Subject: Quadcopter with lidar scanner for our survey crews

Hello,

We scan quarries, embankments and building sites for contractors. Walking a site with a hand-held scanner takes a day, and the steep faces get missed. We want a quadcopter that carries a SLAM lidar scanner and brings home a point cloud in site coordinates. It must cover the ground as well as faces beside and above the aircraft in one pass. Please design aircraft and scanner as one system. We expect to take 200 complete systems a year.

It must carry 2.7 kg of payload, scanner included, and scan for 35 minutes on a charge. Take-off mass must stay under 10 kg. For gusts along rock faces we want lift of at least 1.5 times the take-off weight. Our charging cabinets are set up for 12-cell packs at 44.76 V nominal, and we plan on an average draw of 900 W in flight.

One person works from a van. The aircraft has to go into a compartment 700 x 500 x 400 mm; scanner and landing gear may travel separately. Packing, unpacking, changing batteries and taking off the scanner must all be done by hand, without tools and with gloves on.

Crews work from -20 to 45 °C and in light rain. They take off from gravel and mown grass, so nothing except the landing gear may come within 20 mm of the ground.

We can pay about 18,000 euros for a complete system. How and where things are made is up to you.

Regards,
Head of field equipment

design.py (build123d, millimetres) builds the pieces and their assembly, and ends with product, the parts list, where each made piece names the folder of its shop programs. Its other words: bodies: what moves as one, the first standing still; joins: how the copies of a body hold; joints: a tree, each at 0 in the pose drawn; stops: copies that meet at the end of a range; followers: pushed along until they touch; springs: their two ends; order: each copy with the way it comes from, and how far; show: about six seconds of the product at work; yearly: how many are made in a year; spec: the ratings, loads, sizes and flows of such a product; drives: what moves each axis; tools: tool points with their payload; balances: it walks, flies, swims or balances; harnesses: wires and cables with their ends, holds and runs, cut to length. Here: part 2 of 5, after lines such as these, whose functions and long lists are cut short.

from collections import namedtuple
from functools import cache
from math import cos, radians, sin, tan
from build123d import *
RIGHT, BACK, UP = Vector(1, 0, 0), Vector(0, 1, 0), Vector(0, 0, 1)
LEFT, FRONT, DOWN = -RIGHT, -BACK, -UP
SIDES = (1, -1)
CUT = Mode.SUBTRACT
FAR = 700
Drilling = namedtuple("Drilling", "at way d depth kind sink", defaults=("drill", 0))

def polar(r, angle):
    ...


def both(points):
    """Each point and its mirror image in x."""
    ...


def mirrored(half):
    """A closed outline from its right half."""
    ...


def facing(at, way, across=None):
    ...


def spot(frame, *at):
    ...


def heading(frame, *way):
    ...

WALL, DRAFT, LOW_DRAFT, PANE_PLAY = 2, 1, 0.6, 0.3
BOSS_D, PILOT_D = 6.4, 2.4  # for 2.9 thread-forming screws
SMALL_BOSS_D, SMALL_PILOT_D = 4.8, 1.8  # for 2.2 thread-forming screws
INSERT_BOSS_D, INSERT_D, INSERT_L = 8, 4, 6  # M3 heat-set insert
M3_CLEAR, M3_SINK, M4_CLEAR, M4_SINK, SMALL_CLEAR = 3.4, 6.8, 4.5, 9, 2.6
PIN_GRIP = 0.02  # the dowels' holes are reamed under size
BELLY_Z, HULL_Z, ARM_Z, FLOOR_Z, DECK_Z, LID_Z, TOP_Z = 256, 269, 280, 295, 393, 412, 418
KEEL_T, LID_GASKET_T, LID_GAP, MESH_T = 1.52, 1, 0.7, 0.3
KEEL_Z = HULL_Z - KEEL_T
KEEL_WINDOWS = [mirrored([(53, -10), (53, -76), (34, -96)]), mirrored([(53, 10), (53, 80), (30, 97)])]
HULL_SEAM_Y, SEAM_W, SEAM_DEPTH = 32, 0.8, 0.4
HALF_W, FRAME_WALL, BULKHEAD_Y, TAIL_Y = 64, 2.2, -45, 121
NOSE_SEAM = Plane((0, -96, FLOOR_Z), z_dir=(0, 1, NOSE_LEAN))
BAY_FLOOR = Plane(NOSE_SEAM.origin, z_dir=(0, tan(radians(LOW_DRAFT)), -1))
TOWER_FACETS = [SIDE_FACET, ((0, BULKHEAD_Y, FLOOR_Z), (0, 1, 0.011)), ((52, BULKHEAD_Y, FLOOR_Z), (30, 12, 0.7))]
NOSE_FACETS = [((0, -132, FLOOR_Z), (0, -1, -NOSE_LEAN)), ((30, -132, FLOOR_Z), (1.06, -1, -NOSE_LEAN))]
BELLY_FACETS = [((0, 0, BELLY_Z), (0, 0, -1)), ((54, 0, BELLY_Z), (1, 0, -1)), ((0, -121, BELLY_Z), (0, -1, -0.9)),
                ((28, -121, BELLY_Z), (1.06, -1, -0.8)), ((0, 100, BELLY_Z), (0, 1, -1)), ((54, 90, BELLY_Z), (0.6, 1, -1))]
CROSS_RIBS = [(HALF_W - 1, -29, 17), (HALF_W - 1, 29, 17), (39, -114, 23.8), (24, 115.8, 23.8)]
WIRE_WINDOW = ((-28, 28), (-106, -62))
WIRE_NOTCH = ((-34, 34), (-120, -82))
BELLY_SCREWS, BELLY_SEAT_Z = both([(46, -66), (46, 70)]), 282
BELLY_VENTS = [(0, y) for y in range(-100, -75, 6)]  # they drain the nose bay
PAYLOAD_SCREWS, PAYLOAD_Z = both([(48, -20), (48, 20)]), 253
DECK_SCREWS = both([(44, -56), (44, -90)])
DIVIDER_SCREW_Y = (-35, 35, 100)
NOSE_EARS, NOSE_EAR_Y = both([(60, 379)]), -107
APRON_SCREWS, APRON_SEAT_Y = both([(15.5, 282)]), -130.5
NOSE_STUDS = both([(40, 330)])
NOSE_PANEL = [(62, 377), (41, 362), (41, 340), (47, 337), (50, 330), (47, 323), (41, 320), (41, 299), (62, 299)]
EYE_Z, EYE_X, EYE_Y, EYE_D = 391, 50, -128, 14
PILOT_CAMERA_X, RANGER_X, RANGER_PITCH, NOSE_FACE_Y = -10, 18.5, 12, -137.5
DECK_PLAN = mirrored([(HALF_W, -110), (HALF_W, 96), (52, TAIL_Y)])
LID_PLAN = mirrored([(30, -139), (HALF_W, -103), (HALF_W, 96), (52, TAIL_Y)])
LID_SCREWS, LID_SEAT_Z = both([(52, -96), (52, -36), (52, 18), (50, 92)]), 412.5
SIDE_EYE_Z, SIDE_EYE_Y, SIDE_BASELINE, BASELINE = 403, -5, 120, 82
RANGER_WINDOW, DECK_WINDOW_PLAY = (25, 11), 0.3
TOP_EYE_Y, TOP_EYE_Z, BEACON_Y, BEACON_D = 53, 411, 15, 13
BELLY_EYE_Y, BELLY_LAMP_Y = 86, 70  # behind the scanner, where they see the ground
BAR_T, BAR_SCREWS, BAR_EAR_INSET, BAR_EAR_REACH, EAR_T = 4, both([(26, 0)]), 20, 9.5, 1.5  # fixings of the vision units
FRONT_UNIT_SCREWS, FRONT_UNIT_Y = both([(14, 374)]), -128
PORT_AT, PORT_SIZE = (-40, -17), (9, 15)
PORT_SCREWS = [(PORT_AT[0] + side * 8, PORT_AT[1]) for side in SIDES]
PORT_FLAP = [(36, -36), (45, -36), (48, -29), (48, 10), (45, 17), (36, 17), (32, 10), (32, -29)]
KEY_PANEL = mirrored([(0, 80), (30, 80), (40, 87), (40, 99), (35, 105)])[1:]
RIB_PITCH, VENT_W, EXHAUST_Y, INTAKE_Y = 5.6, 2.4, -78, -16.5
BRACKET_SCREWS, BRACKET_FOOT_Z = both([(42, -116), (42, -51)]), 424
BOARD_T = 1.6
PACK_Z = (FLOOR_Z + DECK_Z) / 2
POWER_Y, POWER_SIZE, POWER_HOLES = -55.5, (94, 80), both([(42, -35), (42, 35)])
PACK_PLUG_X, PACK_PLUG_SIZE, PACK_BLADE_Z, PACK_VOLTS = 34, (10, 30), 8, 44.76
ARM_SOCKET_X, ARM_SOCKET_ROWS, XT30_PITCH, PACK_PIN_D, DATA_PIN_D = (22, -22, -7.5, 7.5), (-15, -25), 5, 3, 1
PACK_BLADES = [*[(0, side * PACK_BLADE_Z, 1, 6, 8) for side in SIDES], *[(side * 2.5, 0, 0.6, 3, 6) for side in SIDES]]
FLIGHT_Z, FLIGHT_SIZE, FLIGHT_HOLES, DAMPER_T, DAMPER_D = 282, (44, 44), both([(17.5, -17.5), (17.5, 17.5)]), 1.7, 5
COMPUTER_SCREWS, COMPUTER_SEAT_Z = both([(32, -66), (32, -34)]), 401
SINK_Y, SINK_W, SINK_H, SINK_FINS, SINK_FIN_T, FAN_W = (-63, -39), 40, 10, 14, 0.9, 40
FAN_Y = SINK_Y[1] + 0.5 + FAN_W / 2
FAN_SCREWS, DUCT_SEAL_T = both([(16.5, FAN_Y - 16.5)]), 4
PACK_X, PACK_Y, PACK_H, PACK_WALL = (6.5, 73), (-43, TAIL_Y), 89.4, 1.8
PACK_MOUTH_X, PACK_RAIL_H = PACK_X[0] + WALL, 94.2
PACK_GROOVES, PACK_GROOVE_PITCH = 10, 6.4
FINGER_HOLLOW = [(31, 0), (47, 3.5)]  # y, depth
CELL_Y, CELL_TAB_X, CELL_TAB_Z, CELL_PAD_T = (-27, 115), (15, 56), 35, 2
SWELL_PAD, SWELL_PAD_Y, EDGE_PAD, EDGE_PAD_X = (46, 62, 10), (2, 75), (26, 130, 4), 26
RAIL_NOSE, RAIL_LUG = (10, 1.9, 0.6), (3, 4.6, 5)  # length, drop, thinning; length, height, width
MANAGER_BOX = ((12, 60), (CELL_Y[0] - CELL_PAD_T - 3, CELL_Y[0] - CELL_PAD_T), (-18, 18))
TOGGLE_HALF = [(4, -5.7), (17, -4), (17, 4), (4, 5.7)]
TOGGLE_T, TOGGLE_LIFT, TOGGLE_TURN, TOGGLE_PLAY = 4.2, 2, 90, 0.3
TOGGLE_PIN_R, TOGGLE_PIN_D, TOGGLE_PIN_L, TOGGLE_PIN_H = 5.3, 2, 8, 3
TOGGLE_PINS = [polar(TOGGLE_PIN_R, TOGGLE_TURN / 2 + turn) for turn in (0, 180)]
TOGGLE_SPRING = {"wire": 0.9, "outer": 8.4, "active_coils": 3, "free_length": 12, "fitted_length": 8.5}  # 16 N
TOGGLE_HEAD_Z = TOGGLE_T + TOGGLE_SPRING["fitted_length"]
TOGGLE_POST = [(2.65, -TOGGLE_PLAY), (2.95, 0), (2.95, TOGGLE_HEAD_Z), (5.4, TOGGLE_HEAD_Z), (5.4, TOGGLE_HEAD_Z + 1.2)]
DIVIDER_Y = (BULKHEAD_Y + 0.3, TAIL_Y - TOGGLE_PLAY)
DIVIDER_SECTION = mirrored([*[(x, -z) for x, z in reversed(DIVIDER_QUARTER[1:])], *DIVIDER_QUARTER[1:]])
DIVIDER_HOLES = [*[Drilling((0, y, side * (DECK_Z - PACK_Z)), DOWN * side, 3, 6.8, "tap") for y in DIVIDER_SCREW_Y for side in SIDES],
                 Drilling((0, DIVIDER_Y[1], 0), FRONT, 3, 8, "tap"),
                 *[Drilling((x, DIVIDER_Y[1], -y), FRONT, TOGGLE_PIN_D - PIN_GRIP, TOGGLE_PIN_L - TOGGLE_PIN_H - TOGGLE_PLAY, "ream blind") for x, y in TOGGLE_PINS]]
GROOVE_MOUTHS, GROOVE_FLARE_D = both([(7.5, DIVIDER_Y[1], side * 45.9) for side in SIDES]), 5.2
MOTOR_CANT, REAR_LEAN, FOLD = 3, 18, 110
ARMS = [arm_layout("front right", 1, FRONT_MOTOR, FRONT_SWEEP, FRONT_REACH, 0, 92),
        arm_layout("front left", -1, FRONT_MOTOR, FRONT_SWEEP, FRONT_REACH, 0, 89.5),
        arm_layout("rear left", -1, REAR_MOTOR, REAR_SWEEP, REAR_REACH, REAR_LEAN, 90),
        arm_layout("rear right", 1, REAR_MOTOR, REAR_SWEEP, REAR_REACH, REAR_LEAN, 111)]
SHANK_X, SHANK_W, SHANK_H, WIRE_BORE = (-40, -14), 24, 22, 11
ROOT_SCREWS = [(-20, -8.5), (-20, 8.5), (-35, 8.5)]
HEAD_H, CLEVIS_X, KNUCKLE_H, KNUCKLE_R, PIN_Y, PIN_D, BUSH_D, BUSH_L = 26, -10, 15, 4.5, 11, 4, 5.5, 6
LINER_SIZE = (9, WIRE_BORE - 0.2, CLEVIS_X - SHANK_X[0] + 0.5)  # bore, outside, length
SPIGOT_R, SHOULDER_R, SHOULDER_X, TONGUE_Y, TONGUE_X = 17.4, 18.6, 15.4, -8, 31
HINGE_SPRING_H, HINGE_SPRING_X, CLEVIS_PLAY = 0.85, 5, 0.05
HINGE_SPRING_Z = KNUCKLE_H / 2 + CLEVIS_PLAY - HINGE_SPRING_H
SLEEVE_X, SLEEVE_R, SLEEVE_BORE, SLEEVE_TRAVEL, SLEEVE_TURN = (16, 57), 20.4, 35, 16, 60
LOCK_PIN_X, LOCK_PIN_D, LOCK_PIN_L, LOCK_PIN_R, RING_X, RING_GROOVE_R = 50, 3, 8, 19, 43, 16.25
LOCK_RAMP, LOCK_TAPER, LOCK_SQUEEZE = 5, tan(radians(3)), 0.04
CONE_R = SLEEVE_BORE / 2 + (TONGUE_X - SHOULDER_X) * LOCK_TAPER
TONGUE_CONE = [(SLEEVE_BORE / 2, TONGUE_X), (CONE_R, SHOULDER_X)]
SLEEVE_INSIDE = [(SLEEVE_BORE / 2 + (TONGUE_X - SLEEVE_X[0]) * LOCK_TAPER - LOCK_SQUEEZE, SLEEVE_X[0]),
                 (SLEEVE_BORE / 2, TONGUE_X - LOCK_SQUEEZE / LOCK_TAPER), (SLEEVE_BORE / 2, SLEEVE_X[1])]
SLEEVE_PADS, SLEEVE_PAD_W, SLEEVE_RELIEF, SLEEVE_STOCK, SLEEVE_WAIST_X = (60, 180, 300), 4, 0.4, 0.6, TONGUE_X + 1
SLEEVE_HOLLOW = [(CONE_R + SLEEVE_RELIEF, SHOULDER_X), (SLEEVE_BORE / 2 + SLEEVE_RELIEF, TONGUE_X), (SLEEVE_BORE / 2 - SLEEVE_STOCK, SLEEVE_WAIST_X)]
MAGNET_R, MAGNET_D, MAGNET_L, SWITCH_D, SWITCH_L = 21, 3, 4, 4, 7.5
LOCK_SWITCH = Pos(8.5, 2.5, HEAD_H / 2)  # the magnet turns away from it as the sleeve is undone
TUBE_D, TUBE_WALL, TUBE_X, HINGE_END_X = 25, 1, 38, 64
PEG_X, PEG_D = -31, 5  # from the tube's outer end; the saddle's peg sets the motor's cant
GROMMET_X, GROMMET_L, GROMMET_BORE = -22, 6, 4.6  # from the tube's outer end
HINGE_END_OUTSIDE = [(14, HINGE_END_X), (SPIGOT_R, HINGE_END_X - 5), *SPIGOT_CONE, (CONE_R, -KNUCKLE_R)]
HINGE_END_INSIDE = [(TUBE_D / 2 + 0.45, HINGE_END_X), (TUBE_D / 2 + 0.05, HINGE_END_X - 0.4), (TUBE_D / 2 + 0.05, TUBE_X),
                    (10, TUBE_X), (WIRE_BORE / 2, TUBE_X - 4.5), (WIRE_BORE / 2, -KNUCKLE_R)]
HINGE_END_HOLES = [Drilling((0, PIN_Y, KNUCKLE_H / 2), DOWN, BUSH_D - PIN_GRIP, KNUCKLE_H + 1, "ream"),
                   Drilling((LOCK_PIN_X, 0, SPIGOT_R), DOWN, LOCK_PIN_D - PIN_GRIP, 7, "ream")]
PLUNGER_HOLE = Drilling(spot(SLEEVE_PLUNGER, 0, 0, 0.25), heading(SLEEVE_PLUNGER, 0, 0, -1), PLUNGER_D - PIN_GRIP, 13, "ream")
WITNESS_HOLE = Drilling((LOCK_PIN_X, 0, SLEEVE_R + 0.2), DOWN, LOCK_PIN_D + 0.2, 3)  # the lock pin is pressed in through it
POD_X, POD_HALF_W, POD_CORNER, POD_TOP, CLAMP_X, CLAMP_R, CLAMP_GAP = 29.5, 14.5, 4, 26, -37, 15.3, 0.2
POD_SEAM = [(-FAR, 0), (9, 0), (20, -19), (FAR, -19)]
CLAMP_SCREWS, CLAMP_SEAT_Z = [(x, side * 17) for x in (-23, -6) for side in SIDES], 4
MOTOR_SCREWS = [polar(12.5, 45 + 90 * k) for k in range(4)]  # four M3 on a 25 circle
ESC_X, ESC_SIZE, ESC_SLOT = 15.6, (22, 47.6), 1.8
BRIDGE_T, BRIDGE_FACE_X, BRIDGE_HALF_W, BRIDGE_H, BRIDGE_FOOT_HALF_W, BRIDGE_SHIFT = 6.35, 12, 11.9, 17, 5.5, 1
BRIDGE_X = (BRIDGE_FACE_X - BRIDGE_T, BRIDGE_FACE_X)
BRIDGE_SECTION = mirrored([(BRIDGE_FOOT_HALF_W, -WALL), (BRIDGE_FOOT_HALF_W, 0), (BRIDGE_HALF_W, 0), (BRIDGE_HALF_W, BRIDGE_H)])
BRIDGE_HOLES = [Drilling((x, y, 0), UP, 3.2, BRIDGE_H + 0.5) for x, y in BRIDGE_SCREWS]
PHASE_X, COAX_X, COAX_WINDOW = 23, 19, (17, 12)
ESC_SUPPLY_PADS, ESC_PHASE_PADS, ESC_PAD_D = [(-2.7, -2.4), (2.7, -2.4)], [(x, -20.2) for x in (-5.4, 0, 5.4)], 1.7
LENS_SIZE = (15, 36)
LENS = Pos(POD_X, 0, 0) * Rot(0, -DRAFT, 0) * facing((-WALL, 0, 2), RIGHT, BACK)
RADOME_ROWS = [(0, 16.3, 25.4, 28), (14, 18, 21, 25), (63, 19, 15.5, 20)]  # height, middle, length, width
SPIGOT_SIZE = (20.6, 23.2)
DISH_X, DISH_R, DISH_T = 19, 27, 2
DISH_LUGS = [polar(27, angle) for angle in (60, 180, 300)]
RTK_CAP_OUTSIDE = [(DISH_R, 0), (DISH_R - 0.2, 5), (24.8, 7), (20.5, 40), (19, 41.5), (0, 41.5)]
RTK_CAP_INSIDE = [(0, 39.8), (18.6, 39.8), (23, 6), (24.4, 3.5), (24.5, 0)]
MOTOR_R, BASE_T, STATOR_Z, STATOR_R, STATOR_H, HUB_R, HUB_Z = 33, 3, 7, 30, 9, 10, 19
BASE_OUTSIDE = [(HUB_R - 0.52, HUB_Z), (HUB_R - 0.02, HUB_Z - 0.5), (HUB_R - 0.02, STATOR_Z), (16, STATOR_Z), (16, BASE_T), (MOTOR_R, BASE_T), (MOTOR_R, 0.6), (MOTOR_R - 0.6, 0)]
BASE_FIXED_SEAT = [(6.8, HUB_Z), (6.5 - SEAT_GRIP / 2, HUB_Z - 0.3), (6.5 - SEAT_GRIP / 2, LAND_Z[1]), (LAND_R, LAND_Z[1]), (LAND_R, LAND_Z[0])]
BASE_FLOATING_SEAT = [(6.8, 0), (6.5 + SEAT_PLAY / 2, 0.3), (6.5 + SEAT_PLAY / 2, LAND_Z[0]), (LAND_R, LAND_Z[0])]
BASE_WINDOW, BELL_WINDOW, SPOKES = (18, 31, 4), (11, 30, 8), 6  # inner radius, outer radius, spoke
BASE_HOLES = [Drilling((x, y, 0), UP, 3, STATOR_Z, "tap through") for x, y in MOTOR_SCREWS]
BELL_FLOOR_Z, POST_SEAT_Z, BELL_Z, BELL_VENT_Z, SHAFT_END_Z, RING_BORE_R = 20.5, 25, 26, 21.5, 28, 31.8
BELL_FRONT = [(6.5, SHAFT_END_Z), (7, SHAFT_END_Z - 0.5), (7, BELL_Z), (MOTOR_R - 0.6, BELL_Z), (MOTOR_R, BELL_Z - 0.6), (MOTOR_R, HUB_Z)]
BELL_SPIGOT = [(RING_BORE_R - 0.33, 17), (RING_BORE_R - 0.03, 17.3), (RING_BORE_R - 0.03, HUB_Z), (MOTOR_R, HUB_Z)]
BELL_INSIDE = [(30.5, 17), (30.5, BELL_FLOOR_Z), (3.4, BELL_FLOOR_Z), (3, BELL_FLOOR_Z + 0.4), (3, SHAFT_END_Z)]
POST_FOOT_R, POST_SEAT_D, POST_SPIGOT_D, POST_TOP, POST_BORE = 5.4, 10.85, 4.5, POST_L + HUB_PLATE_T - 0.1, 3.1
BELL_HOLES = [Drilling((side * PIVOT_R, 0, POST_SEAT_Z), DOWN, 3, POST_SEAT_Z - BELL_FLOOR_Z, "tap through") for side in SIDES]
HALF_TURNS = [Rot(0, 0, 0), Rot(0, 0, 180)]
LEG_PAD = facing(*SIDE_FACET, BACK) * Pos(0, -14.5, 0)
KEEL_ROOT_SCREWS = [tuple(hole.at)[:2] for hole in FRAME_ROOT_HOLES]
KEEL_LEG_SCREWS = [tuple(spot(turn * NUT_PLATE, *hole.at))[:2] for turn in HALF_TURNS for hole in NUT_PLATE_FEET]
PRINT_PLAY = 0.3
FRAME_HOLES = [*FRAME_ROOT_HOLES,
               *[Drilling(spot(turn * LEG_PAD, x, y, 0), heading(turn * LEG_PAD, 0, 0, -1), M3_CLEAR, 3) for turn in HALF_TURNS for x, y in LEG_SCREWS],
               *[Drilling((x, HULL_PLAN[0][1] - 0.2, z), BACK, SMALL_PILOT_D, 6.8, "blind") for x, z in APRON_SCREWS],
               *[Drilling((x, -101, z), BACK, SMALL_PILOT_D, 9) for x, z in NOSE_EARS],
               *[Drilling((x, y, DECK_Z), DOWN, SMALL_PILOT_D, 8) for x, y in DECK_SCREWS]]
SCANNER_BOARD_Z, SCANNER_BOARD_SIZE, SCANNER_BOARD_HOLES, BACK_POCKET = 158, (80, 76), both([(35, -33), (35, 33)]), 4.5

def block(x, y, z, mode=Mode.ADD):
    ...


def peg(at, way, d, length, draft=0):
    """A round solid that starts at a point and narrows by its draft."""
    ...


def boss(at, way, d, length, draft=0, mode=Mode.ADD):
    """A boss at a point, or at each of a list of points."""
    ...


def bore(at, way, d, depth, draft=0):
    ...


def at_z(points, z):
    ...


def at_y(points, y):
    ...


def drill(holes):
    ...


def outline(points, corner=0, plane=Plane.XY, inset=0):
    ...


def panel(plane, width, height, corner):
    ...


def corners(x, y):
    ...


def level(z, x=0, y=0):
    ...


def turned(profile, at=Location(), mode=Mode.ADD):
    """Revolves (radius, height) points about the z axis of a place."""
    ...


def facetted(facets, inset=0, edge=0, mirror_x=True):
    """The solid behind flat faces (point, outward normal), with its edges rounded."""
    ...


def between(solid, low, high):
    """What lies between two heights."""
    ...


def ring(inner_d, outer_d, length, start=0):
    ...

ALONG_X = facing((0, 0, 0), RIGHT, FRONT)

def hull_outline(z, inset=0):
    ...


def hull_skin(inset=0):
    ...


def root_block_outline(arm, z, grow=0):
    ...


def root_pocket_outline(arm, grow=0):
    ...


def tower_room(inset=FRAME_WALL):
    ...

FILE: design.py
@cache
def frame_moulding():
    ceiling = FLOOR_Z - FRAME_WALL
    with BuildPart() as tower:
        add(between(facetted(TOWER_FACETS, edge=3), FLOOR_Z, DECK_Z))
        add(tower_room(), mode=CUT)
        boss(at_y(NOSE_EARS, -70), FRONT, SMALL_BOSS_D + 0.6, 35, LOW_DRAFT)
        for x in {x for x, y in DECK_SCREWS}:
            extrude(outline(corners((x - 2.7, x + 2.7), (DECK_Z - 7.5, DECK_Z - 0.5)), plane=Plane.XZ.offset(-BULKHEAD_Y + 2)), 60, taper=LOW_DRAFT)
        add(between(facetted(TOWER_FACETS, edge=3), FLOOR_Z, DECK_Z), mode=Mode.INTERSECT)
        split(bisect_by=NOSE_SEAM)
        for x, v in POWER_HOLES:
            boss((x, BULKHEAD_Y - 1.5, PACK_Z + v), FRONT, BOSS_D, BULKHEAD_Y - 1.5 - POWER_Y, DRAFT)
            bore((x, POWER_Y, PACK_Z + v), BACK, PILOT_D, 8.6)
        for side in SIDES:
            window = Plane((side * PACK_PLUG_X, BULKHEAD_Y + 1, PACK_Z), RIGHT, FRONT)
            extrude(panel(window, PACK_PLUG_SIZE[0] + 1, PACK_PLUG_SIZE[1] + 1, 1), 6, taper=-DRAFT, mode=CUT)
        extrude(outline(corners(*WIRE_NOTCH), 5, level(DECK_Z)), -3, mode=CUT)
    with BuildPart() as frame:
        add(hull_skin())
        add(hull_skin(FRAME_WALL), mode=CUT)
        for arm in ARMS:
            extrude(root_block_outline(arm, HULL_Z), FLOOR_Z - HULL_Z, taper=LOW_DRAFT)
            add(extrude(root_block_outline(arm, HULL_Z), FLOOR_Z - HULL_Z, taper=-LOW_DRAFT, mode=Mode.PRIVATE) & hull_skin(FRAME_WALL / 2))
            extrude(root_pocket_outline(arm), -SHANK_H - 2, taper=-LOW_DRAFT, mode=CUT)
        for half, y, depth in CROSS_RIBS:
            extrude(outline(corners((-half, half), (y - FRAME_WALL / 2, y + FRAME_WALL / 2)), plane=level(ceiling)), -depth, taper=LOW_DRAFT)
        for x, z in APRON_SCREWS:  # pads behind the apron's screws
            extrude(outline(corners((x - 2.5, x + 2.5), (-126, -118.5)), plane=level(ceiling)), z - 3 - ceiling, taper=DRAFT)
        boss(at_z(PAYLOAD_SCREWS, ceiling), DOWN, INSERT_BOSS_D + 0.6, ceiling - BELLY_Z - WALL, LOW_DRAFT)
        bore(at_z(PAYLOAD_SCREWS, BELLY_Z + WALL), UP, INSERT_D, INSERT_L)
        bore(at_z(PAYLOAD_SCREWS, BELLY_Z + WALL), UP, INSERT_D - 0.2, ceiling - BELLY_Z - WALL, LOW_DRAFT)
        for points, z in ((BELLY_SCREWS, BELLY_SEAT_Z + WALL), (FLIGHT_HOLES, FLIGHT_Z + DAMPER_T)):
            boss(at_z(points, ceiling), DOWN, BOSS_D, ceiling - z, DRAFT)
            bore(at_z(points, z), UP, PILOT_D, ceiling - z)
        for y in DIVIDER_SCREW_Y:
            bore((0, y, FLOOR_Z), DOWN, M3_CLEAR, FRAME_WALL)
        for turn in HALF_TURNS:  # seams beside the legs
            for side in SIDES:
                vee = [(side * HULL_SEAM_Y + dx, depth) for dx, depth in ((-SEAM_W, -SEAM_DEPTH), (SEAM_W, -SEAM_DEPTH), (0, SEAM_DEPTH))]
                extrude(outline(vee, plane=Plane(turn * LEG_PAD * Rot(-90, 0, 0))), 15, both=True, mode=CUT)
        split(bisect_by=BAY_FLOOR)
        add(tower.part)
        extrude(outline(corners(*WIRE_WINDOW), 6, level(ceiling)), FRAME_WALL + 1, taper=DRAFT, mode=CUT)
    return frame.part


def make_centre_frame():
    with BuildPart() as frame:
        add(frame_moulding())
        drill(FRAME_HOLES)
    return frame.part


def make_keel_plate():
    """Closes the hull to a box: it ties the four roots and both legs together from below"""
    with BuildPart() as plate:
        with BuildSketch():
            add(hull_outline(0, -0.25))
            for arm in ARMS:
                add(root_block_outline(arm, 0, 0.25))
            for window in KEEL_WINDOWS:
                add(outline(window, 6), mode=CUT)
            with Locations(*KEEL_ROOT_SCREWS, *KEEL_LEG_SCREWS):
                Circle(1.6, mode=CUT)
        extrude(amount=KEEL_T)
    return plate.part


def sensor_windows(plane, baseline, grow=0, lens=EYE_D):
    """The two lens windows of a stereo pair and the ranger's window between them."""
    with BuildSketch(plane) as sketch:
        with Locations(*both([(baseline / 2, 0)])):
            Circle(lens / 2 + grow)
        SlotOverall(RANGER_WINDOW[0] + 2 * grow, RANGER_WINDOW[1] + 2 * grow)
    return sketch.sketch


def make_bottom_cover():
    with BuildPart() as cover:
        extrude(hull_outline(KEEL_Z, -0.3), -WALL)
        extrude(outline(mirrored([(30, -130.3), (44, -115.5)]), plane=level(KEEL_Z)), -WALL)
        for arm in ARMS:
            extrude(root_block_outline(arm, KEEL_Z), -WALL)
        add(between(facetted(BELLY_FACETS, edge=3), BELLY_Z - 1, KEEL_Z - WALL))
        room = between(facetted(BELLY_FACETS, WALL), BELLY_Z, KEEL_Z - WALL)
        add(room, mode=CUT)
        extrude(room.faces().sort_by(Axis.Z)[-1], WALL, mode=CUT)
        boss(at_z(BELLY_SCREWS, BELLY_Z + 1), UP, 11, BELLY_SEAT_Z + WALL - BELLY_Z - 1, DRAFT)
        bore(at_z(BELLY_SCREWS, BELLY_Z), UP, 7.6, BELLY_SEAT_Z - BELLY_Z, DRAFT)
        bore(at_z(BELLY_SCREWS, BELLY_SEAT_Z), UP, M3_CLEAR, WALL)
        boss(at_z(PAYLOAD_SCREWS, BELLY_Z), DOWN, INSERT_BOSS_D, BELLY_Z - PAYLOAD_Z, DRAFT)
        bore(at_z(PAYLOAD_SCREWS, PAYLOAD_Z), UP, M3_CLEAR, BELLY_Z + WALL - PAYLOAD_Z)
        extrude(sensor_windows(level(BELLY_Z, 0, BELLY_EYE_Y), BASELINE, 0.1), WALL, mode=CUT)
        bore((0, BELLY_LAMP_Y, BELLY_Z), UP, BEACON_D + 0.2, WALL)
        bore([(x, BELLY_EYE_Y, BELLY_Z) for x, y in BAR_SCREWS], UP, 2.4, WALL)
        bore(at_z(KEEL_ROOT_SCREWS, KEEL_Z), DOWN, 6.2, 6)
        bore(at_z(KEEL_LEG_SCREWS, KEEL_Z), DOWN, 6.8, 1.9, 35)
        with BuildSketch(level(BELLY_Z)):
            with Locations(*BELLY_VENTS):
                SlotOverall(44, 2.5)
        extrude(amount=WALL, mode=CUT)
    return cover.part


def make_nose_cover():
    pilot = facing((PILOT_CAMERA_X, NOSE_FACE_Y, EYE_Z), FRONT, RIGHT)
    with BuildPart() as seams:
        with BuildSketch(Plane.XZ.offset(90)):
            for side in SIDES:
                points = [(side * x, z) for x, z in NOSE_PANEL]
                add(outline(points))
                add(outline(points, inset=0.8), mode=CUT)
        extrude(amount=50)
        add(facetted(NOSE_FACETS, 0.4), mode=CUT)
    with BuildPart() as nose:
        add(between(facetted(NOSE_FACETS, edge=8), KEEL_Z + 0.2, LID_Z))
        split(bisect_by=NOSE_SEAM, keep=Keep.BOTTOM)
        block((-HALF_W + 0.8, HALF_W - 0.8), (-FAR, 0), (0, FAR), Mode.INTERSECT)
        add(seams.part, mode=CUT)
        for side in SIDES:
            turned([(0, 0), (8.5, 0), (10, -1.5), (12.1, -25.5), (0, -25.5)], facing((side * EYE_X, EYE_Y, EYE_Z), FRONT, UP))
        boss(at_y(NOSE_EARS, -101), FRONT, 5.6, -101 - NOSE_EAR_Y, DRAFT)
        boss(at_y(NOSE_STUDS, -117), FRONT, 10, 11.5, 10)
        extrude(panel(Plane((RANGER_X, NOSE_FACE_Y + 1.5, EYE_Z), RIGHT, FRONT), 21, 37, 10.5), 3.3, taper=35)
        add(facetted(NOSE_FACETS, WALL, 6), mode=CUT)
        boss(at_y(NOSE_EARS, -100), FRONT, 5, 5, -DRAFT)
        boss(at_y(FRONT_UNIT_SCREWS, FRONT_UNIT_Y), FRONT, SMALL_BOSS_D, 7, -DRAFT)
        bore(at_y(FRONT_UNIT_SCREWS, FRONT_UNIT_Y), FRONT, SMALL_PILOT_D, 6.4)
        bore(at_y(NOSE_EARS, -100), FRONT, SMALL_CLEAR, 8)
        bore(at_y(NOSE_EARS, NOSE_EAR_Y), FRONT, 5, 5, -DRAFT)
        split(bisect_by=NOSE_SEAM, keep=Keep.BOTTOM)
        bore(spot(pilot, 0, 0, 3), BACK, 26, 8)
        turned([(7.6, -5), (7.6, -3), (12.5, 2), (14.5, 2), (18.3, -1.2), (14, -1.7), (10, -5)], pilot)
        for side in SIDES:
            bore((side * EYE_X, EYE_Y, EYE_Z), BACK, EYE_D + 0.2, WALL)
            bore((side * EYE_X, EYE_Y + WALL, EYE_Z), BACK, 16, 26, -4)
            bore((RANGER_X, NOSE_FACE_Y - 3, EYE_Z + side * RANGER_PITCH / 2), BACK, 9.7, 8)
            block((side * 39, side * FAR), (-FAR, 0), (0, FLOOR_Z + 0.2), CUT)
        bore(at_y(NOSE_STUDS, -129), BACK, 2, 14, -3)
        for x, z in APRON_SCREWS:
            bore((x, APRON_SEAT_Y, z), FRONT, 4.8, 2)
            bore((x, APRON_SEAT_Y, z), BACK, SMALL_CLEAR, 4)
            turned(corners((SMALL_CLEAR / 2, 3), (0.5, 3.3)), facing((x, APRON_SEAT_Y, z), BACK))
    return nose.part


DECK_EYES = [(facing((HALF_W, SIDE_EYE_Y, SIDE_EYE_Z), RIGHT, BACK), SIDE_BASELINE),
             (facing((-HALF_W, SIDE_EYE_Y, SIDE_EYE_Z), LEFT, BACK), SIDE_BASELINE),
             (facing((0, TAIL_Y, SIDE_EYE_Z), BACK, LEFT), BASELINE)]
SIDE_SENSORS = [at * Pos(0, 0, -WALL - 0.3) for at, baseline in DECK_EYES]
SIDE_SENSOR_SCREWS = [tuple(spot(bar, side * (baseline / 2 - BAR_EAR_INSET), 0, -BAR_EAR_REACH))[:2] for bar, (at, baseline) in zip(SIDE_SENSORS, DECK_EYES) for side in SIDES]
TOP_SENSOR_SCREWS = [(x, TOP_EYE_Y) for x, y in BAR_SCREWS]


def deck_room(wall=WALL):
    with BuildPart() as room:
        extrude(outline(DECK_PLAN, 5 - wall, level(LID_Z), wall), DECK_Z + wall - LID_Z, taper=DRAFT)
    return room.part


def make_deck():
    floor = DECK_Z + WALL
    with BuildPart() as deck:
        extrude(outline(DECK_PLAN, 5, level(LID_Z)), DECK_Z - LID_Z, taper=DRAFT)
        for at, baseline in DECK_EYES:
            extrude(sensor_windows(Plane(at).offset(-1), baseline, 1.4), 1.8)
        add(deck_room(), mode=CUT)
        split(bisect_by=NOSE_SEAM)
        for at, baseline in DECK_EYES:
            extrude(sensor_windows(Plane(at).offset(1), baseline, DECK_WINDOW_PLAY), -4, mode=CUT)
        for points, z in ((LID_SCREWS, LID_SEAT_Z - 1.5), (COMPUTER_SCREWS + PORT_SCREWS, COMPUTER_SEAT_Z),
                          (SIDE_SENSOR_SCREWS, SIDE_EYE_Z - EAR_T / 2), (TOP_SENSOR_SCREWS, TOP_EYE_Z - BAR_T)):
            boss(at_z(points, floor), UP, SMALL_BOSS_D + 0.3, z - floor, LOW_DRAFT)
            bore(at_z(points, z), DOWN, SMALL_PILOT_D, min(z - floor, 10))
        bore(at_z(DECK_SCREWS, DECK_Z), UP, SMALL_CLEAR, WALL)
        for y in DIVIDER_SCREW_Y[1:]:
            bore((0, y, DECK_Z), UP, M3_CLEAR, WALL)
        extrude(outline(corners(*WIRE_NOTCH), 5, level(DECK_Z)), WALL, mode=CUT)
    return deck.part


def lid_skin(inset=0):
    """The crowned top: a low rim, a slope, a flat."""
    with BuildPart() as skin:
        rows = [(LID_Z - 3, inset), (LID_Z + 2.2 - inset, inset), (TOP_Z - inset, 15)]
        loft([outline(LID_PLAN, 5 - inset, level(z), step) for z, step in rows], ruled=True)
    return skin.part


def eye_pocket(side, grow=0):
    with BuildPart() as pocket:
        rows = [(TOP_EYE_Z + WALL - grow, 12, 42), (TOP_Z + 0.5, 16, 60)]
        loft([panel(level(z, side * BASELINE / 2, TOP_EYE_Y), w + 2 * grow, h + 2 * grow, 2 + grow) for z, w, h in rows], ruled=True)
    return pocket.part


def make_top_cover():
    with BuildPart() as cover:
        add(between(lid_skin(), LID_Z + LID_GAP, TOP_Z + 1))
        add(lid_skin(WALL), mode=CUT)
        for side in SIDES:
            add(eye_pocket(side, WALL))
        boss(at_z(LID_SCREWS, LID_SEAT_Z - 1.5), UP, 7.6, 8, -DRAFT)
        add(lid_skin(), mode=Mode.INTERSECT)
        with BuildSketch(level(TOP_Z, 0, -14)):
            with GridLocations(RIB_PITCH, 0, 11, 1):
                SlotOverall(180, 2, rotation=90)
            with Locations((0, TOP_EYE_Y + 14)):
                SlotOverall(RANGER_WINDOW[0] + 8, RANGER_WINDOW[1] + 8)
            with Locations((0, BEACON_Y + 14)):
                Circle(11)
        extrude(amount=1.4)
        for side in SIDES:
            add(eye_pocket(side), mode=CUT)
            turned(corners((9.5, 10.5), (-0.5, 1)), Pos(side * 25, 93, TOP_Z), CUT)
            extrude(panel(level(TOP_Z, side * 16, -112), 27, 9, 2), -3, mode=CUT)
        for points in (KEY_PANEL, PORT_FLAP, [(-x, y) for x, y in PORT_FLAP]):  # seams of the key panel and the port flaps
            extrude(outline(points, 2, level(TOP_Z)) - outline(points, 2 - SEAM_W, level(TOP_Z), SEAM_W), -SEAM_DEPTH, mode=CUT)
        for y, count, length in ((EXHAUST_Y, 8, 34), (INTAKE_Y, 6, 26)):  # the blower's intake lies between the ribs
            with BuildSketch(level(TOP_Z, 0, y)):
                with GridLocations(RIB_PITCH, 0, count, 1):
                    SlotOverall(length, VENT_W, rotation=90)
            extrude(amount=-WALL, mode=CUT)
        extrude(sensor_windows(level(TOP_EYE_Z - 1, 0, TOP_EYE_Y), BASELINE, 0.2, 10), 10, taper=-DRAFT, mode=CUT)
        bore((0, BEACON_Y, TOP_Z - WALL), UP, BEACON_D + 0.4, 4, -DRAFT)
        extrude(panel(level(TOP_Z, *PORT_AT), PORT_SIZE[0] + 0.6, PORT_SIZE[1] + 0.6, 2), -WALL, mode=CUT)
        bore(at_z(LID_SCREWS, LID_SEAT_Z), UP, 4.8, 7, -DRAFT)
        bore(at_z(LID_SCREWS, LID_SEAT_Z), DOWN, SMALL_CLEAR, 2)
        for x, y in BRACKET_SCREWS:
            add(peg((x, y, BRACKET_FOOT_Z), DOWN, INSERT_BOSS_D, 10, -DRAFT) - lid_skin(WALL / 2))
            bore((x, y, BRACKET_FOOT_Z), DOWN, INSERT_D, INSERT_L + 0.8)
    return cover.part


def make_lid_gasket():
    with BuildPart() as gasket:
        extrude(outline(LID_PLAN, 5) - outline(LID_PLAN, 1.5, inset=3.5), LID_GASKET_T)
    return gasket.part


def make_exhaust_mesh():  # water-repellent weave under the lid's openings
    with BuildPart() as mesh:
        extrude(outline(mirrored([(23.5, -123.5), (34, -112.3), (34, -104), (25, -100), (25, -57)]), 2), MESH_T)
    return mesh.part


def make_intake_mesh():
    with BuildPart() as mesh:
        extrude(panel(level(0, 0, INTAKE_Y), 39, 34, 3), MESH_T)
    return mesh.part


def make_duct_seal():  # parts the blower's intake from its exhaust and roofs the fins
    with BuildPart() as seal:
        extrude(outline(corners((-FAN_W / 2 - 1, FAN_W / 2 + 1), (SINK_Y[0] + 3, FAN_Y + FAN_W / 2)), 2), DUCT_SEAL_T)
        extrude(panel(level(0, 0, INTAKE_Y), 33, 29, 4), DUCT_SEAL_T, mode=CUT)
        bore(at_z(FAN_SCREWS, 0), UP, 4.4, DUCT_SEAL_T)
    return seal.part


def make_divider():
    with BuildPart() as divider:
        extrude(outline(DIVIDER_SECTION, plane=Plane.XZ.offset(-DIVIDER_Y[1])), DIVIDER_Y[1] - DIVIDER_Y[0])
        drill(DIVIDER_HOLES)
        bore(GROOVE_MOUTHS, FRONT, GROOVE_FLARE_D, 3.5, 30)
    return divider.part


def sink_section():
    pitch, fin, base = (SINK_W - SINK_FIN_T) / (SINK_FINS - 1), SINK_FIN_T, 2
    teeth = [(-SINK_W / 2 + k * pitch + dx, z) for k in range(SINK_FINS) for dx, z in ((0, base), (0, SINK_H), (fin, SINK_H), (fin, base))]
    return [(-SINK_W / 2, 0), *teeth[1:-1], (SINK_W / 2, 0)]


def make_heat_sink():
    with BuildPart() as sink:
        extrude(outline(sink_section(), plane=Plane.XZ), SINK_Y[1] - SINK_Y[0])
    return sink.part


def bare_board(size, holes):
    """holes: the places for each diameter."""
    with BuildPart() as board:
        with BuildSketch():
            Rectangle(*size)
            for d, places in holes.items():
                with Locations(*places):
                    Circle(d / 2, mode=CUT)
        extrude(amount=BOARD_T)
    return board.part


def make_power_board():
    socket_pins = [(x + side * XT30_PITCH / 2, ARM_SOCKET_ROWS[0]) for x in ARM_SOCKET_X for side in SIDES]
    blade_pins = both([(PACK_PLUG_X + x, z) for x, z, *size in PACK_BLADES])
    return bare_board(POWER_SIZE, {3.2: POWER_HOLES, PACK_PIN_D: blade_pins[:4], DATA_PIN_D: blade_pins[4:], 1.8: socket_pins})


def make_flight_board():
    return bare_board(FLIGHT_SIZE, {DAMPER_D: FLIGHT_HOLES})


def make_speed_controller():
    return bare_board(ESC_SIZE, {ESC_PAD_D: ESC_SUPPLY_PADS + ESC_PHASE_PADS})


def make_scanner_board():
    return bare_board(SCANNER_BOARD_SIZE, {2.7: SCANNER_BOARD_HOLES})

# ======== Batteries


def pack_skin(inset=0, edge=0):
    lean, top = tan(radians(LOW_DRAFT)), PACK_H / 2
    facets = [((PACK_X[1], 0, 0), (1, 0, 0)), ((PACK_MOUTH_X, PACK_Y[0], 0), (lean, -1, 0)), ((PACK_MOUTH_X, PACK_Y[1], 0), (lean, 1, 0)),
              ((PACK_X[1], 103, 0), (17, 6, 0)), ((PACK_X[1], -38, 0), (1, -1, 0))]
    for side in SIDES:
        facets += [((PACK_MOUTH_X, 0, side * top), (lean, 0, side)), ((PACK_X[1], 0, side * (top - 8)), (0.8, 0, side))]
    (start, lip), (end, depth) = FINGER_HOLLOW
    hollow = [((PACK_X[1] - lip, start, 0), (start - end, lip - depth, 0)), ((PACK_X[1], end, 0), (-0.1, 1, 0)), ((PACK_X[1] + 1, 0, 0), (1, 0, 0)),
              *[((PACK_X[1], 0, side * 33), (-0.1, 0, side)) for side in SIDES]]
    return facetted(facets, inset, edge, mirror_x=False) - facetted(hollow, -inset, mirror_x=False)


PACK_SOCKET_WINDOW = Plane((PACK_PLUG_X, PACK_Y[0], 0), RIGHT, BACK)
PACK_GAUGE_WINDOW, PACK_GAUGE_SIZE = Plane((46, PACK_Y[1], 0), RIGHT, FRONT), (32, 18)


def make_battery_case():
    face = Plane.YZ.offset(PACK_X[1])
    with BuildPart() as case:
        add(pack_skin(edge=1.5))
        add(pack_skin(PACK_WALL), mode=CUT)
        split(bisect_by=Plane.YZ.offset(PACK_MOUTH_X))
        with BuildSketch(face):
            with Locations((-3, 0)), GridLocations(0, PACK_GROOVE_PITCH, 1, PACK_GROOVES + 1):
                Rectangle(67, 1.6)
            with Locations((-13, 0), (-24, 0)):
                Rectangle(1, PACK_GROOVES * PACK_GROOVE_PITCH)
        extrude(amount=-0.7, mode=CUT)
        extrude(panel(PACK_SOCKET_WINDOW, PACK_PLUG_SIZE[0] + 2, PACK_PLUG_SIZE[1] + 2, 1), 3, mode=CUT)
        extrude(panel(PACK_GAUGE_WINDOW, *PACK_GAUGE_SIZE, 2), 3, mode=CUT)
    return case.part


def make_battery_lid():  # its long edges run in the divider's grooves
    middle, length = sum(PACK_Y) / 2, PACK_Y[1] - PACK_Y[0]
    nose, drop, thinning = RAIL_NOSE
    rail = [(PACK_Y[0], PACK_RAIL_H / 2 - drop), (PACK_Y[0] + nose, PACK_RAIL_H / 2), (PACK_Y[1], PACK_RAIL_H / 2)]
    with BuildPart() as lid:
        extrude(outline([*rail, *[(y, -z) for y, z in reversed(rail)]], plane=Plane.YZ.offset(PACK_X[0])), WALL)
        split(bisect_by=Plane((PACK_X[0], PACK_Y[0] + nose, 0), z_dir=(nose, thinning, 0)))
        for side in SIDES:  # the lugs stop on the divider's end, and keep a reversed pack out
            seat = Plane((PACK_MOUTH_X, DIVIDER_Y[1] + RAIL_LUG[0] / 2, side * (PACK_RAIL_H / 2 - 0.7)), BACK, LEFT)
            extrude(panel(seat, *RAIL_LUG[:2], 0.2), RAIL_LUG[2], taper=LOW_DRAFT)
        with BuildSketch(Plane((PACK_MOUTH_X, middle, 0), BACK, RIGHT)):
            RectangleRounded(length - 2 * PACK_WALL - 0.3, PACK_H - 2 * PACK_WALL - 0.3, 2)
            RectangleRounded(length - 2 * PACK_WALL - 2.7, PACK_H - 2 * PACK_WALL - 2.7, 0.8, mode=CUT)
        extrude(amount=2)
    return lid.part


def make_gauge_window():
    with BuildPart() as window:
        extrude(panel(Plane.XY, PACK_GAUGE_SIZE[0] - PANE_PLAY, PACK_GAUGE_SIZE[1] - PANE_PLAY, 2), WALL)
    return window.part


def make_cell_pad():
    with BuildPart() as pad:
        extrude(outline(corners(MANAGER_BOX[0], MANAGER_BOX[2]), 2), CELL_PAD_T)
    return pad.part


def foam_pad(width, height, thickness):
    with BuildPart() as pad:
        extrude(panel(Plane.XY, width, height, 3), thickness)
    return pad.part


def make_swell_pad():
    return foam_pad(*SWELL_PAD)


def make_edge_pad():
    return foam_pad(*EDGE_PAD)


def make_toggle():
    """Its spring presses it on the packs. Two pins hold it across or upright; pulled out, it turns between these."""
    track = TOGGLE_PIN_D + PRINT_PLAY
    with BuildPart() as toggle:
        extrude(outline(mirrored(TOGGLE_HALF), 3), TOGGLE_T)
        chamfer(toggle.edges().group_by(Axis.Z)[0], 0.3)
        for side in SIDES:
            extrude(panel(level(TOGGLE_T, side * 11.5), 10, 3.6, 2), 9)
        turned(corners((4.5, 5.6), (TOGGLE_T, TOGGLE_HEAD_Z - TOGGLE_LIFT)))
        bore((0, 0, 0), UP, 6.2, TOGGLE_T)
        for turn in (0, 180):
            with BuildSketch():
                SlotArc(Edge.make_circle(TOGGLE_PIN_R, start_angle=turn - TOGGLE_TURN / 2, end_angle=turn + TOGGLE_TURN / 2), track - 0.1)
            extrude(amount=TOGGLE_PIN_H - TOGGLE_LIFT + 0.3, mode=CUT)
        bore(at_z(both(TOGGLE_PINS), 0), UP, track, TOGGLE_PIN_H + 0.3)
    return toggle.part


def make_toggle_post():
    with BuildPart() as post:
        turned([(POST_BORE / 2, TOGGLE_POST[0][1]), *TOGGLE_POST, (POST_BORE / 2, TOGGLE_POST[-1][1])])
    return post.part


def make_toggle_spring():
    return ring(TOGGLE_SPRING["outer"] - 2 * TOGGLE_SPRING["wire"], TOGGLE_SPRING["outer"], TOGGLE_SPRING["fitted_length"])


# ======== Arms


def root_head_outline(r):
    """Seen along the arm: round on the tongue's side, square on the pin's."""
    with BuildSketch() as sketch:
        Circle(r)
        Rectangle(FAR, HEAD_H, align=(Align.MAX, Align.CENTER), mode=Mode.INTERSECT)
        Rectangle(PIN_Y + KNUCKLE_R, HEAD_H, align=(Align.MIN, Align.CENTER))
        fillet(sketch.vertices().group_by(Axis.X)[-1], 2)
    return sketch.sketch


ROOT_EAR_RELIEF = [(3, PIN_Y + KNUCKLE_R), (SLEEVE_X[0], PIN_Y - 3), (SLEEVE_X[0], PIN_Y + KNUCKLE_R)]


def clevis_outline():
    half = KNUCKLE_H / 2 + CLEVIS_PLAY
    return outline(corners((CLEVIS_X, TONGUE_X + 6), (-half, half)), 4.2, Plane.XZ.offset(-TONGUE_Y))


def root_holes(lean):
    head = Rot(lean, 0, 0)
    return [Drilling(spot(head, 0, PIN_Y, HEAD_H / 2), heading(head, 0, 0, -1), PIN_D - PIN_GRIP, HEAD_H + 1, "ream"),
            Drilling((head * LOCK_SWITCH).position, heading(head, 0, 0, -1), SWITCH_D + 0.1, SWITCH_L),
            *[Drilling((x, y, side * SHANK_H / 2), DOWN * side, 3, 7.5, "tap") for x, y in ROOT_SCREWS for side in SIDES]]


def arm_root(lean):
    """A shank for the frame, a clevis for the knuckle, the tongue that the sleeve grips, and the shoulder that stops it."""
    with BuildPart() as head:
        extrude(Plane.YZ.offset(SHANK_X[1]) * root_head_outline(SHOULDER_R), TONGUE_X - SHANK_X[1])
        turned([*TONGUE_CONE, (HEAD_H, SHOULDER_X), (HEAD_H, TONGUE_X)], ALONG_X, CUT)
        block((SHOULDER_X, FAR), (TONGUE_Y, FAR), (-FAR, FAR), CUT)
        extrude(clevis_outline(), -HEAD_H, mode=CUT)
        extrude(outline(ROOT_EAR_RELIEF), HEAD_H, both=True, mode=CUT)
    with BuildPart() as root:
        extrude(panel(Plane.YZ.offset(SHANK_X[0]), SHANK_W, SHANK_H, 1), SHANK_X[1] - SHANK_X[0])
        add(head.part, rotation=(lean, 0, 0))
        bore((SHANK_X[0], 0, 0), RIGHT, WIRE_BORE, -SHANK_X[0])
        drill(root_holes(lean))
    return root.part


def make_front_root():
    return arm_root(0)


def make_left_rear_root():
    return arm_root(REAR_LEAN)


def make_right_rear_root():
    return arm_root(-REAR_LEAN)


def make_root_liner():
    """Keeps the arm's wires off the edges of the root's bore."""
    return ring(*LINER_SIZE)


def knuckle_outline():
    with BuildSketch() as sketch:
        Polygon((0, PIN_Y + KNUCKLE_R), (0, PIN_Y - KNUCKLE_R), (11, PIN_Y - KNUCKLE_R), (11, -SPIGOT_R - 1), (HINGE_END_X, -SPIGOT_R - 1),
                (HINGE_END_X, CONE_R + 1), (SLEEVE_X[0] - 1, CONE_R + 1), (8, PIN_Y + KNUCKLE_R), align=None)
        fillet(sketch.vertices().filter_by_position(Axis.X, 7, 12).filter_by_position(Axis.Y, 0, FAR), 4.2)
        with Locations((0, PIN_Y)):
            Circle(KNUCKLE_R)
    return sketch.sketch


def make_hinge_end():
    with BuildPart() as end:
        turned([*HINGE_END_OUTSIDE, *reversed(HINGE_END_INSIDE)], ALONG_X)
        turned(corners((RING_GROOVE_R, SPIGOT_R + 1), (RING_X - 1, RING_X + 1)), ALONG_X, CUT)
        for side in SIDES:
            block((-FAR, SLEEVE_X[0] + 0.2), (-FAR, FAR), (side * KNUCKLE_H / 2, side * FAR), CUT)
        extrude(knuckle_outline(), HEAD_H, both=True, mode=Mode.INTERSECT)
        block((-FAR, TONGUE_X + 0.4), (-FAR, TONGUE_Y), (-FAR, FAR), CUT)
        block((-FAR, HINGE_SPRING_X), (-FAR, FAR), (HINGE_SPRING_Z, FAR), CUT)
        drill([*HINGE_END_HOLES, PLUNGER_HOLE])
    return end.part


def sleeve_blank():
    """As moulded. The lock pin runs in a groove inside, and turns up a ramp."""
    (start, end), half_pin = SLEEVE_X, LOCK_PIN_D / 2 + 0.05
    length = end - start
    with BuildPart() as track:
        sector = [(-half_pin, 0), (-half_pin, 30), polar(30, 90 - SLEEVE_TURN)]
        extrude(outline(sector, plane=Plane.YZ.offset(LOCK_PIN_X - 4)), length, taper=-DRAFT)
        split(bisect_by=Plane((LOCK_PIN_X, 0, 0), z_dir=(*polar(1, LOCK_RAMP), 0)).offset(-LOCK_PIN_D / 2))
        groove_end = Plane(Rot(-SLEEVE_TURN, 0, 0) * Plane.YZ.offset(LOCK_PIN_X - SLEEVE_TRAVEL - half_pin).location)
        extrude(outline(corners((-half_pin - 0.1, half_pin + 0.1), (0, 30)), plane=groove_end), length, taper=-DRAFT)
        add(peg((LOCK_PIN_X - SLEEVE_TRAVEL - 3, 0, 0), RIGHT, 2 * LOCK_PIN_R + 0.2, length, -LOW_DRAFT), mode=Mode.INTERSECT)
    with BuildPart() as sleeve:
        turned([(0, start), (SLEEVE_R + 1, start), (SLEEVE_R + 0.95, start + 2.5), (SLEEVE_R + 0.4, start + 3.5), (SLEEVE_R, end - 0.5), (SLEEVE_R - 0.4, end), (0, end)], ALONG_X)
        for turn in (0, 180):  # two finely ribbed grips, and two fields of broad ribs with a tab each
            boss([(start + 2, *polar(SLEEVE_R + 0.2, turn + angle)) for angle in range(-36, 37, 6)], RIGHT, 1.4, length - 5, LOW_DRAFT)
            for angle in (-33, -12, 12, 33):
                extrude(Rot(turn + angle, 0, 0) * panel(Plane((start + 2, 0, SLEEVE_R - 0.4), BACK, RIGHT), 5, 2.4, 0.6), length - 5, taper=LOW_DRAFT)
            extrude(Rot(turn, 0, 0) * panel(Plane((start, 0, MAGNET_R), BACK, RIGHT), 8, 5.6, 1.5), MAGNET_L + 1.5, taper=DRAFT)
        bore((start, 0, MAGNET_R), RIGHT, MAGNET_D + 0.1, MAGNET_L)
        turned([(0, SHOULDER_X), *SLEEVE_HOLLOW, (0, SLEEVE_WAIST_X)], ALONG_X, CUT)
        bore((SLEEVE_WAIST_X, 0, 0), RIGHT, SLEEVE_BORE - 2 * SLEEVE_STOCK, length, -LOW_DRAFT)
        pad = outline(corners((SLEEVE_BORE / 2 - SLEEVE_STOCK, SLEEVE_R - 1), (-SLEEVE_PAD_W / 2, SLEEVE_PAD_W / 2)), plane=Plane.YZ.offset(SLEEVE_WAIST_X))
        for angle in SLEEVE_PADS:
            extrude(Rot(angle, 0, 0) * pad, start - SLEEVE_WAIST_X, taper=DRAFT)
        add(track.part, mode=CUT)
    return sleeve.part


def make_lock_sleeve():
    with BuildPart() as sleeve:
        add(sleeve_blank())
        turned([(0, SLEEVE_X[0]), *SLEEVE_INSIDE, (0, SLEEVE_X[1])], ALONG_X, CUT)
        drill([WITNESS_HOLE])
    return sleeve.part


def make_tube_grommet():
    """Grips the arm's wires; they are laid in through the slit."""
    with BuildPart() as grommet:
        with BuildSketch():
            Circle(TUBE_D / 2 - TUBE_WALL)
            Circle(GROMMET_BORE / 2, mode=CUT)
            Rectangle(TUBE_D, 1, align=(Align.MIN, Align.CENTER), mode=CUT)
        extrude(amount=GROMMET_L)
    return grommet.part


def pod_skin(inner_end, way, inset=0, edge=0):
    """The box over the motor; it narrows upward (way 1) or downward (way -1) from the arm's axis."""
    lean = way * tan(radians(DRAFT))
    facets = [((POD_X, 0, 0), (1, 0, lean)), inner_end, ((0, 0, way * POD_TOP), (0, 0, way)), ((0, 0, -way * POD_TOP), (0, 0, -way))]
    for side in SIDES:
        facets += [((0, side * POD_HALF_W, 0), (0, side, lean)), ((POD_X - POD_CORNER, side * POD_HALF_W, 0), (1, side, 1.4 * lean))]
    return facetted(facets, inset, edge, mirror_x=False)


def saddle_skin(inset=0, edge=0):
    return pod_skin(((-20, 0, -POD_TOP), (-1, 0, -0.35)), -1, inset, edge)


def cap_skin(inset=0, edge=0):
    return pod_skin(((3.5, 0, POD_TOP), (-1, 0, 0.1)), 1, inset, edge)


def under_seam(lift=0):
    with BuildPart() as below:
        extrude(outline([*[(x, z + lift) for x, z in POD_SEAM], (FAR, -FAR), (-FAR, -FAR)], plane=Plane.XZ), FAR, both=True)
    return below.part


def clamp_end(way):
    return Plane((CLAMP_X, 0, 0), z_dir=(1, 0, -way * tan(radians(DRAFT))))


def board_slot(z, way):
    for side in SIDES:
        for x in (ESC_X + 0.1, ESC_X + 0.1 - ESC_SLOT - 1.2):
            block((x, x + 1.2), (side * 9, side * 12.5), (z, z + way * 2))
        block((ESC_X - ESC_SLOT, ESC_X + 0.2), (side * (ESC_SIZE[0] / 2 + 0.1), side * 12.5), (z, z + way * 2))


def make_motor_saddle():
    floor = WALL - POD_TOP
    with BuildPart() as saddle:
        add(saddle_skin(edge=1.5))
        boss((CLAMP_X, 0, 0), RIGHT, 2 * CLAMP_R, 12)
        boss(at_z(CLAMP_SCREWS, 0), DOWN, 7.4, 11, DRAFT)
        add(saddle_skin(WALL), mode=CUT)
        extrude(outline(corners((-4.5, -2), (-13, 13)), plane=level(floor)), 18, taper=DRAFT)  # second seat for the tube
        bore((0, 0, 0), LEFT, TUBE_D, 50)
        add(under_seam(-CLAMP_GAP), mode=Mode.INTERSECT)
        split(bisect_by=clamp_end(-1))
        board_slot(floor, 1)
        boss((PEG_X, 0, -TUBE_D / 2 - 0.5), UP, PEG_D, 2)
        boss((PEG_X, 0, 1.5 - TUBE_D / 2), UP, PEG_D, 0.6, 45)
        block((BRIDGE_X[0] - BRIDGE_SHIFT - 0.2, BRIDGE_X[1] + 0.2), (-BRIDGE_FOOT_HALF_W - 0.2, BRIDGE_FOOT_HALF_W + 0.2), (floor - WALL, floor), CUT)
        bore(at_z(CLAMP_SCREWS, 0), DOWN, PILOT_D + 0.1, 9.6, LOW_DRAFT)
        bore(at_z(MOTOR_SCREWS, floor), DOWN, M3_CLEAR, WALL)
        extrude(panel(level(floor, PHASE_X), 7, 14, 2), -WALL, mode=CUT)
    return saddle.part


def make_mount_cap():
    roof = POD_TOP - WALL
    with BuildPart() as cap:
        add(cap_skin(edge=1))
        boss((CLAMP_X, 0, 0), RIGHT, 2 * CLAMP_R, 3 - CLAMP_X)
        boss(at_z(CLAMP_SCREWS, 0), UP, 8.6, 12, DRAFT)
        for x in {x for x, y in CLAMP_SCREWS}:
            turned([(0, x - 1.6), (CLAMP_R + 1.5, x - 1), (CLAMP_R + 1.5, x + 1), (0, x + 1.6)], ALONG_X)
        add(cap_skin(WALL), mode=CUT)
        bore((0, 0, 0), LEFT, TUBE_D, 50)
        bore((0, 0, 0), RIGHT, TUBE_D - 3, 8)
        add(under_seam(CLAMP_GAP), mode=CUT)
        split(bisect_by=clamp_end(1))
        board_slot(roof, -1)
        bore(at_z(CLAMP_SCREWS, 0), UP, 3.2, CLAMP_SEAT_Z)
        bore(at_z(CLAMP_SCREWS, CLAMP_SEAT_Z), UP, 5.9, 12, -DRAFT)
        extrude(panel(Plane(LENS).offset(-0.5), *LENS_SIZE, 3), WALL + 1, mode=CUT)
        seat = level(POD_TOP, RADOME_ROWS[0][1])
        extrude(panel(seat, *SPIGOT_SIZE, 4), DISH_T)
        extrude(panel(seat, SPIGOT_SIZE[0] - 2.4, SPIGOT_SIZE[1] - 2.4, 2.8), DISH_T, mode=CUT)
        extrude(panel(seat, *COAX_WINDOW, 2), -WALL, mode=CUT)
    return cap.part


def make_heat_bridge():  # its foot reaches through the saddle and lays the controller's heat into the motor's base
    with BuildPart() as bridge:
        extrude(outline(BRIDGE_SECTION, plane=Plane.YZ.offset(BRIDGE_X[0])), BRIDGE_X[1] - BRIDGE_X[0])
        drill(BRIDGE_HOLES)
    return bridge.part


def make_lamp_lens():
    with BuildPart() as lens:
        extrude(panel(Plane.XY, LENS_SIZE[0] - PANE_PLAY, LENS_SIZE[1] - PANE_PLAY, 3), WALL)
    return lens.part


def radome_skin(inset=0):
    top = RADOME_ROWS[-1][0]
    with BuildPart() as skin:
        loft([panel(level(min(z, top - inset), x), length - 2 * inset, width - 2 * inset, 5.5 - inset) for z, x, length, width in RADOME_ROWS], ruled=True)
    return skin.part


def make_radome():
    with BuildPart() as radome:
        add(radome_skin())
        fillet(radome.edges().group_by(Axis.Z)[-1], 1.2)
        add(radome_skin(1.6), mode=CUT)
    return radome.part


def make_antenna_dish():
    with BuildPart() as dish:
        with BuildSketch():
            Circle(DISH_R)
            with Locations(*DISH_LUGS):
                Circle(3)
                Circle(SMALL_CLEAR / 2, mode=CUT)
            with Locations((RADOME_ROWS[0][1] - DISH_X, 0)):
                RectangleRounded(SPIGOT_SIZE[0] + 0.2, SPIGOT_SIZE[1] + 0.2, 4.1, mode=CUT)
        extrude(amount=DISH_T)
    return dish.part


def make_rtk_cap():
    with BuildPart() as cap:
        turned([*RTK_CAP_OUTSIDE, *RTK_CAP_INSIDE])
        boss(at_z(DISH_LUGS, 0), UP, 5.4, 6.5, 2)
        bore(at_z(DISH_LUGS, 0), UP, SMALL_PILOT_D, 5)
    return cap.part


# ======== Motors and propellers


def spoke_window(inner, outer, spoke):
    """One window between two spokes, about the x axis."""
    apex = spoke / 2 / sin(radians(180 / SPOKES))
    x, y = polar(2 * outer, 180 / SPOKES)
    with BuildSketch() as window:
        Circle(outer)
        Circle(inner, mode=CUT)
        Polygon((apex, 0), (apex + x, -y), (apex + x, y), align=None, mode=Mode.INTERSECT)
        fillet([v for v in window.vertices() if abs(v.Y) > 0.1], 2.5)
    return window.sketch


def make_motor_base():
    with BuildPart() as base:
        turned([*BASE_OUTSIDE, *BASE_FLOATING_SEAT, *reversed(BASE_FIXED_SEAT)])
        window = spoke_window(*BASE_WINDOW)
        with BuildSketch():
            with PolarLocations(0, SPOKES):
                add(window)
        extrude(amount=BASE_T, mode=CUT)
        drill(BASE_HOLES)
    return base.part


BELL_VENT = corners((24, MOTOR_R + 8), (-8, 8))


def make_motor_bell():
    with BuildPart() as bell:
        turned([*BELL_FRONT, *reversed(BELL_SPIGOT), *BELL_INSIDE])
        for z, opening in ((HUB_Z, spoke_window(*BELL_WINDOW)), (BELL_VENT_Z, outline(BELL_VENT))):
            with BuildSketch(level(z)):
                with PolarLocations(0, SPOKES, 180 / SPOKES):
                    add(opening)
            extrude(amount=BELL_Z - z, mode=CUT)
        bore([hole.at for hole in BELL_HOLES], UP, POST_SEAT_D, BELL_Z - POST_SEAT_Z)
        drill(BELL_HOLES)
    return bell.part
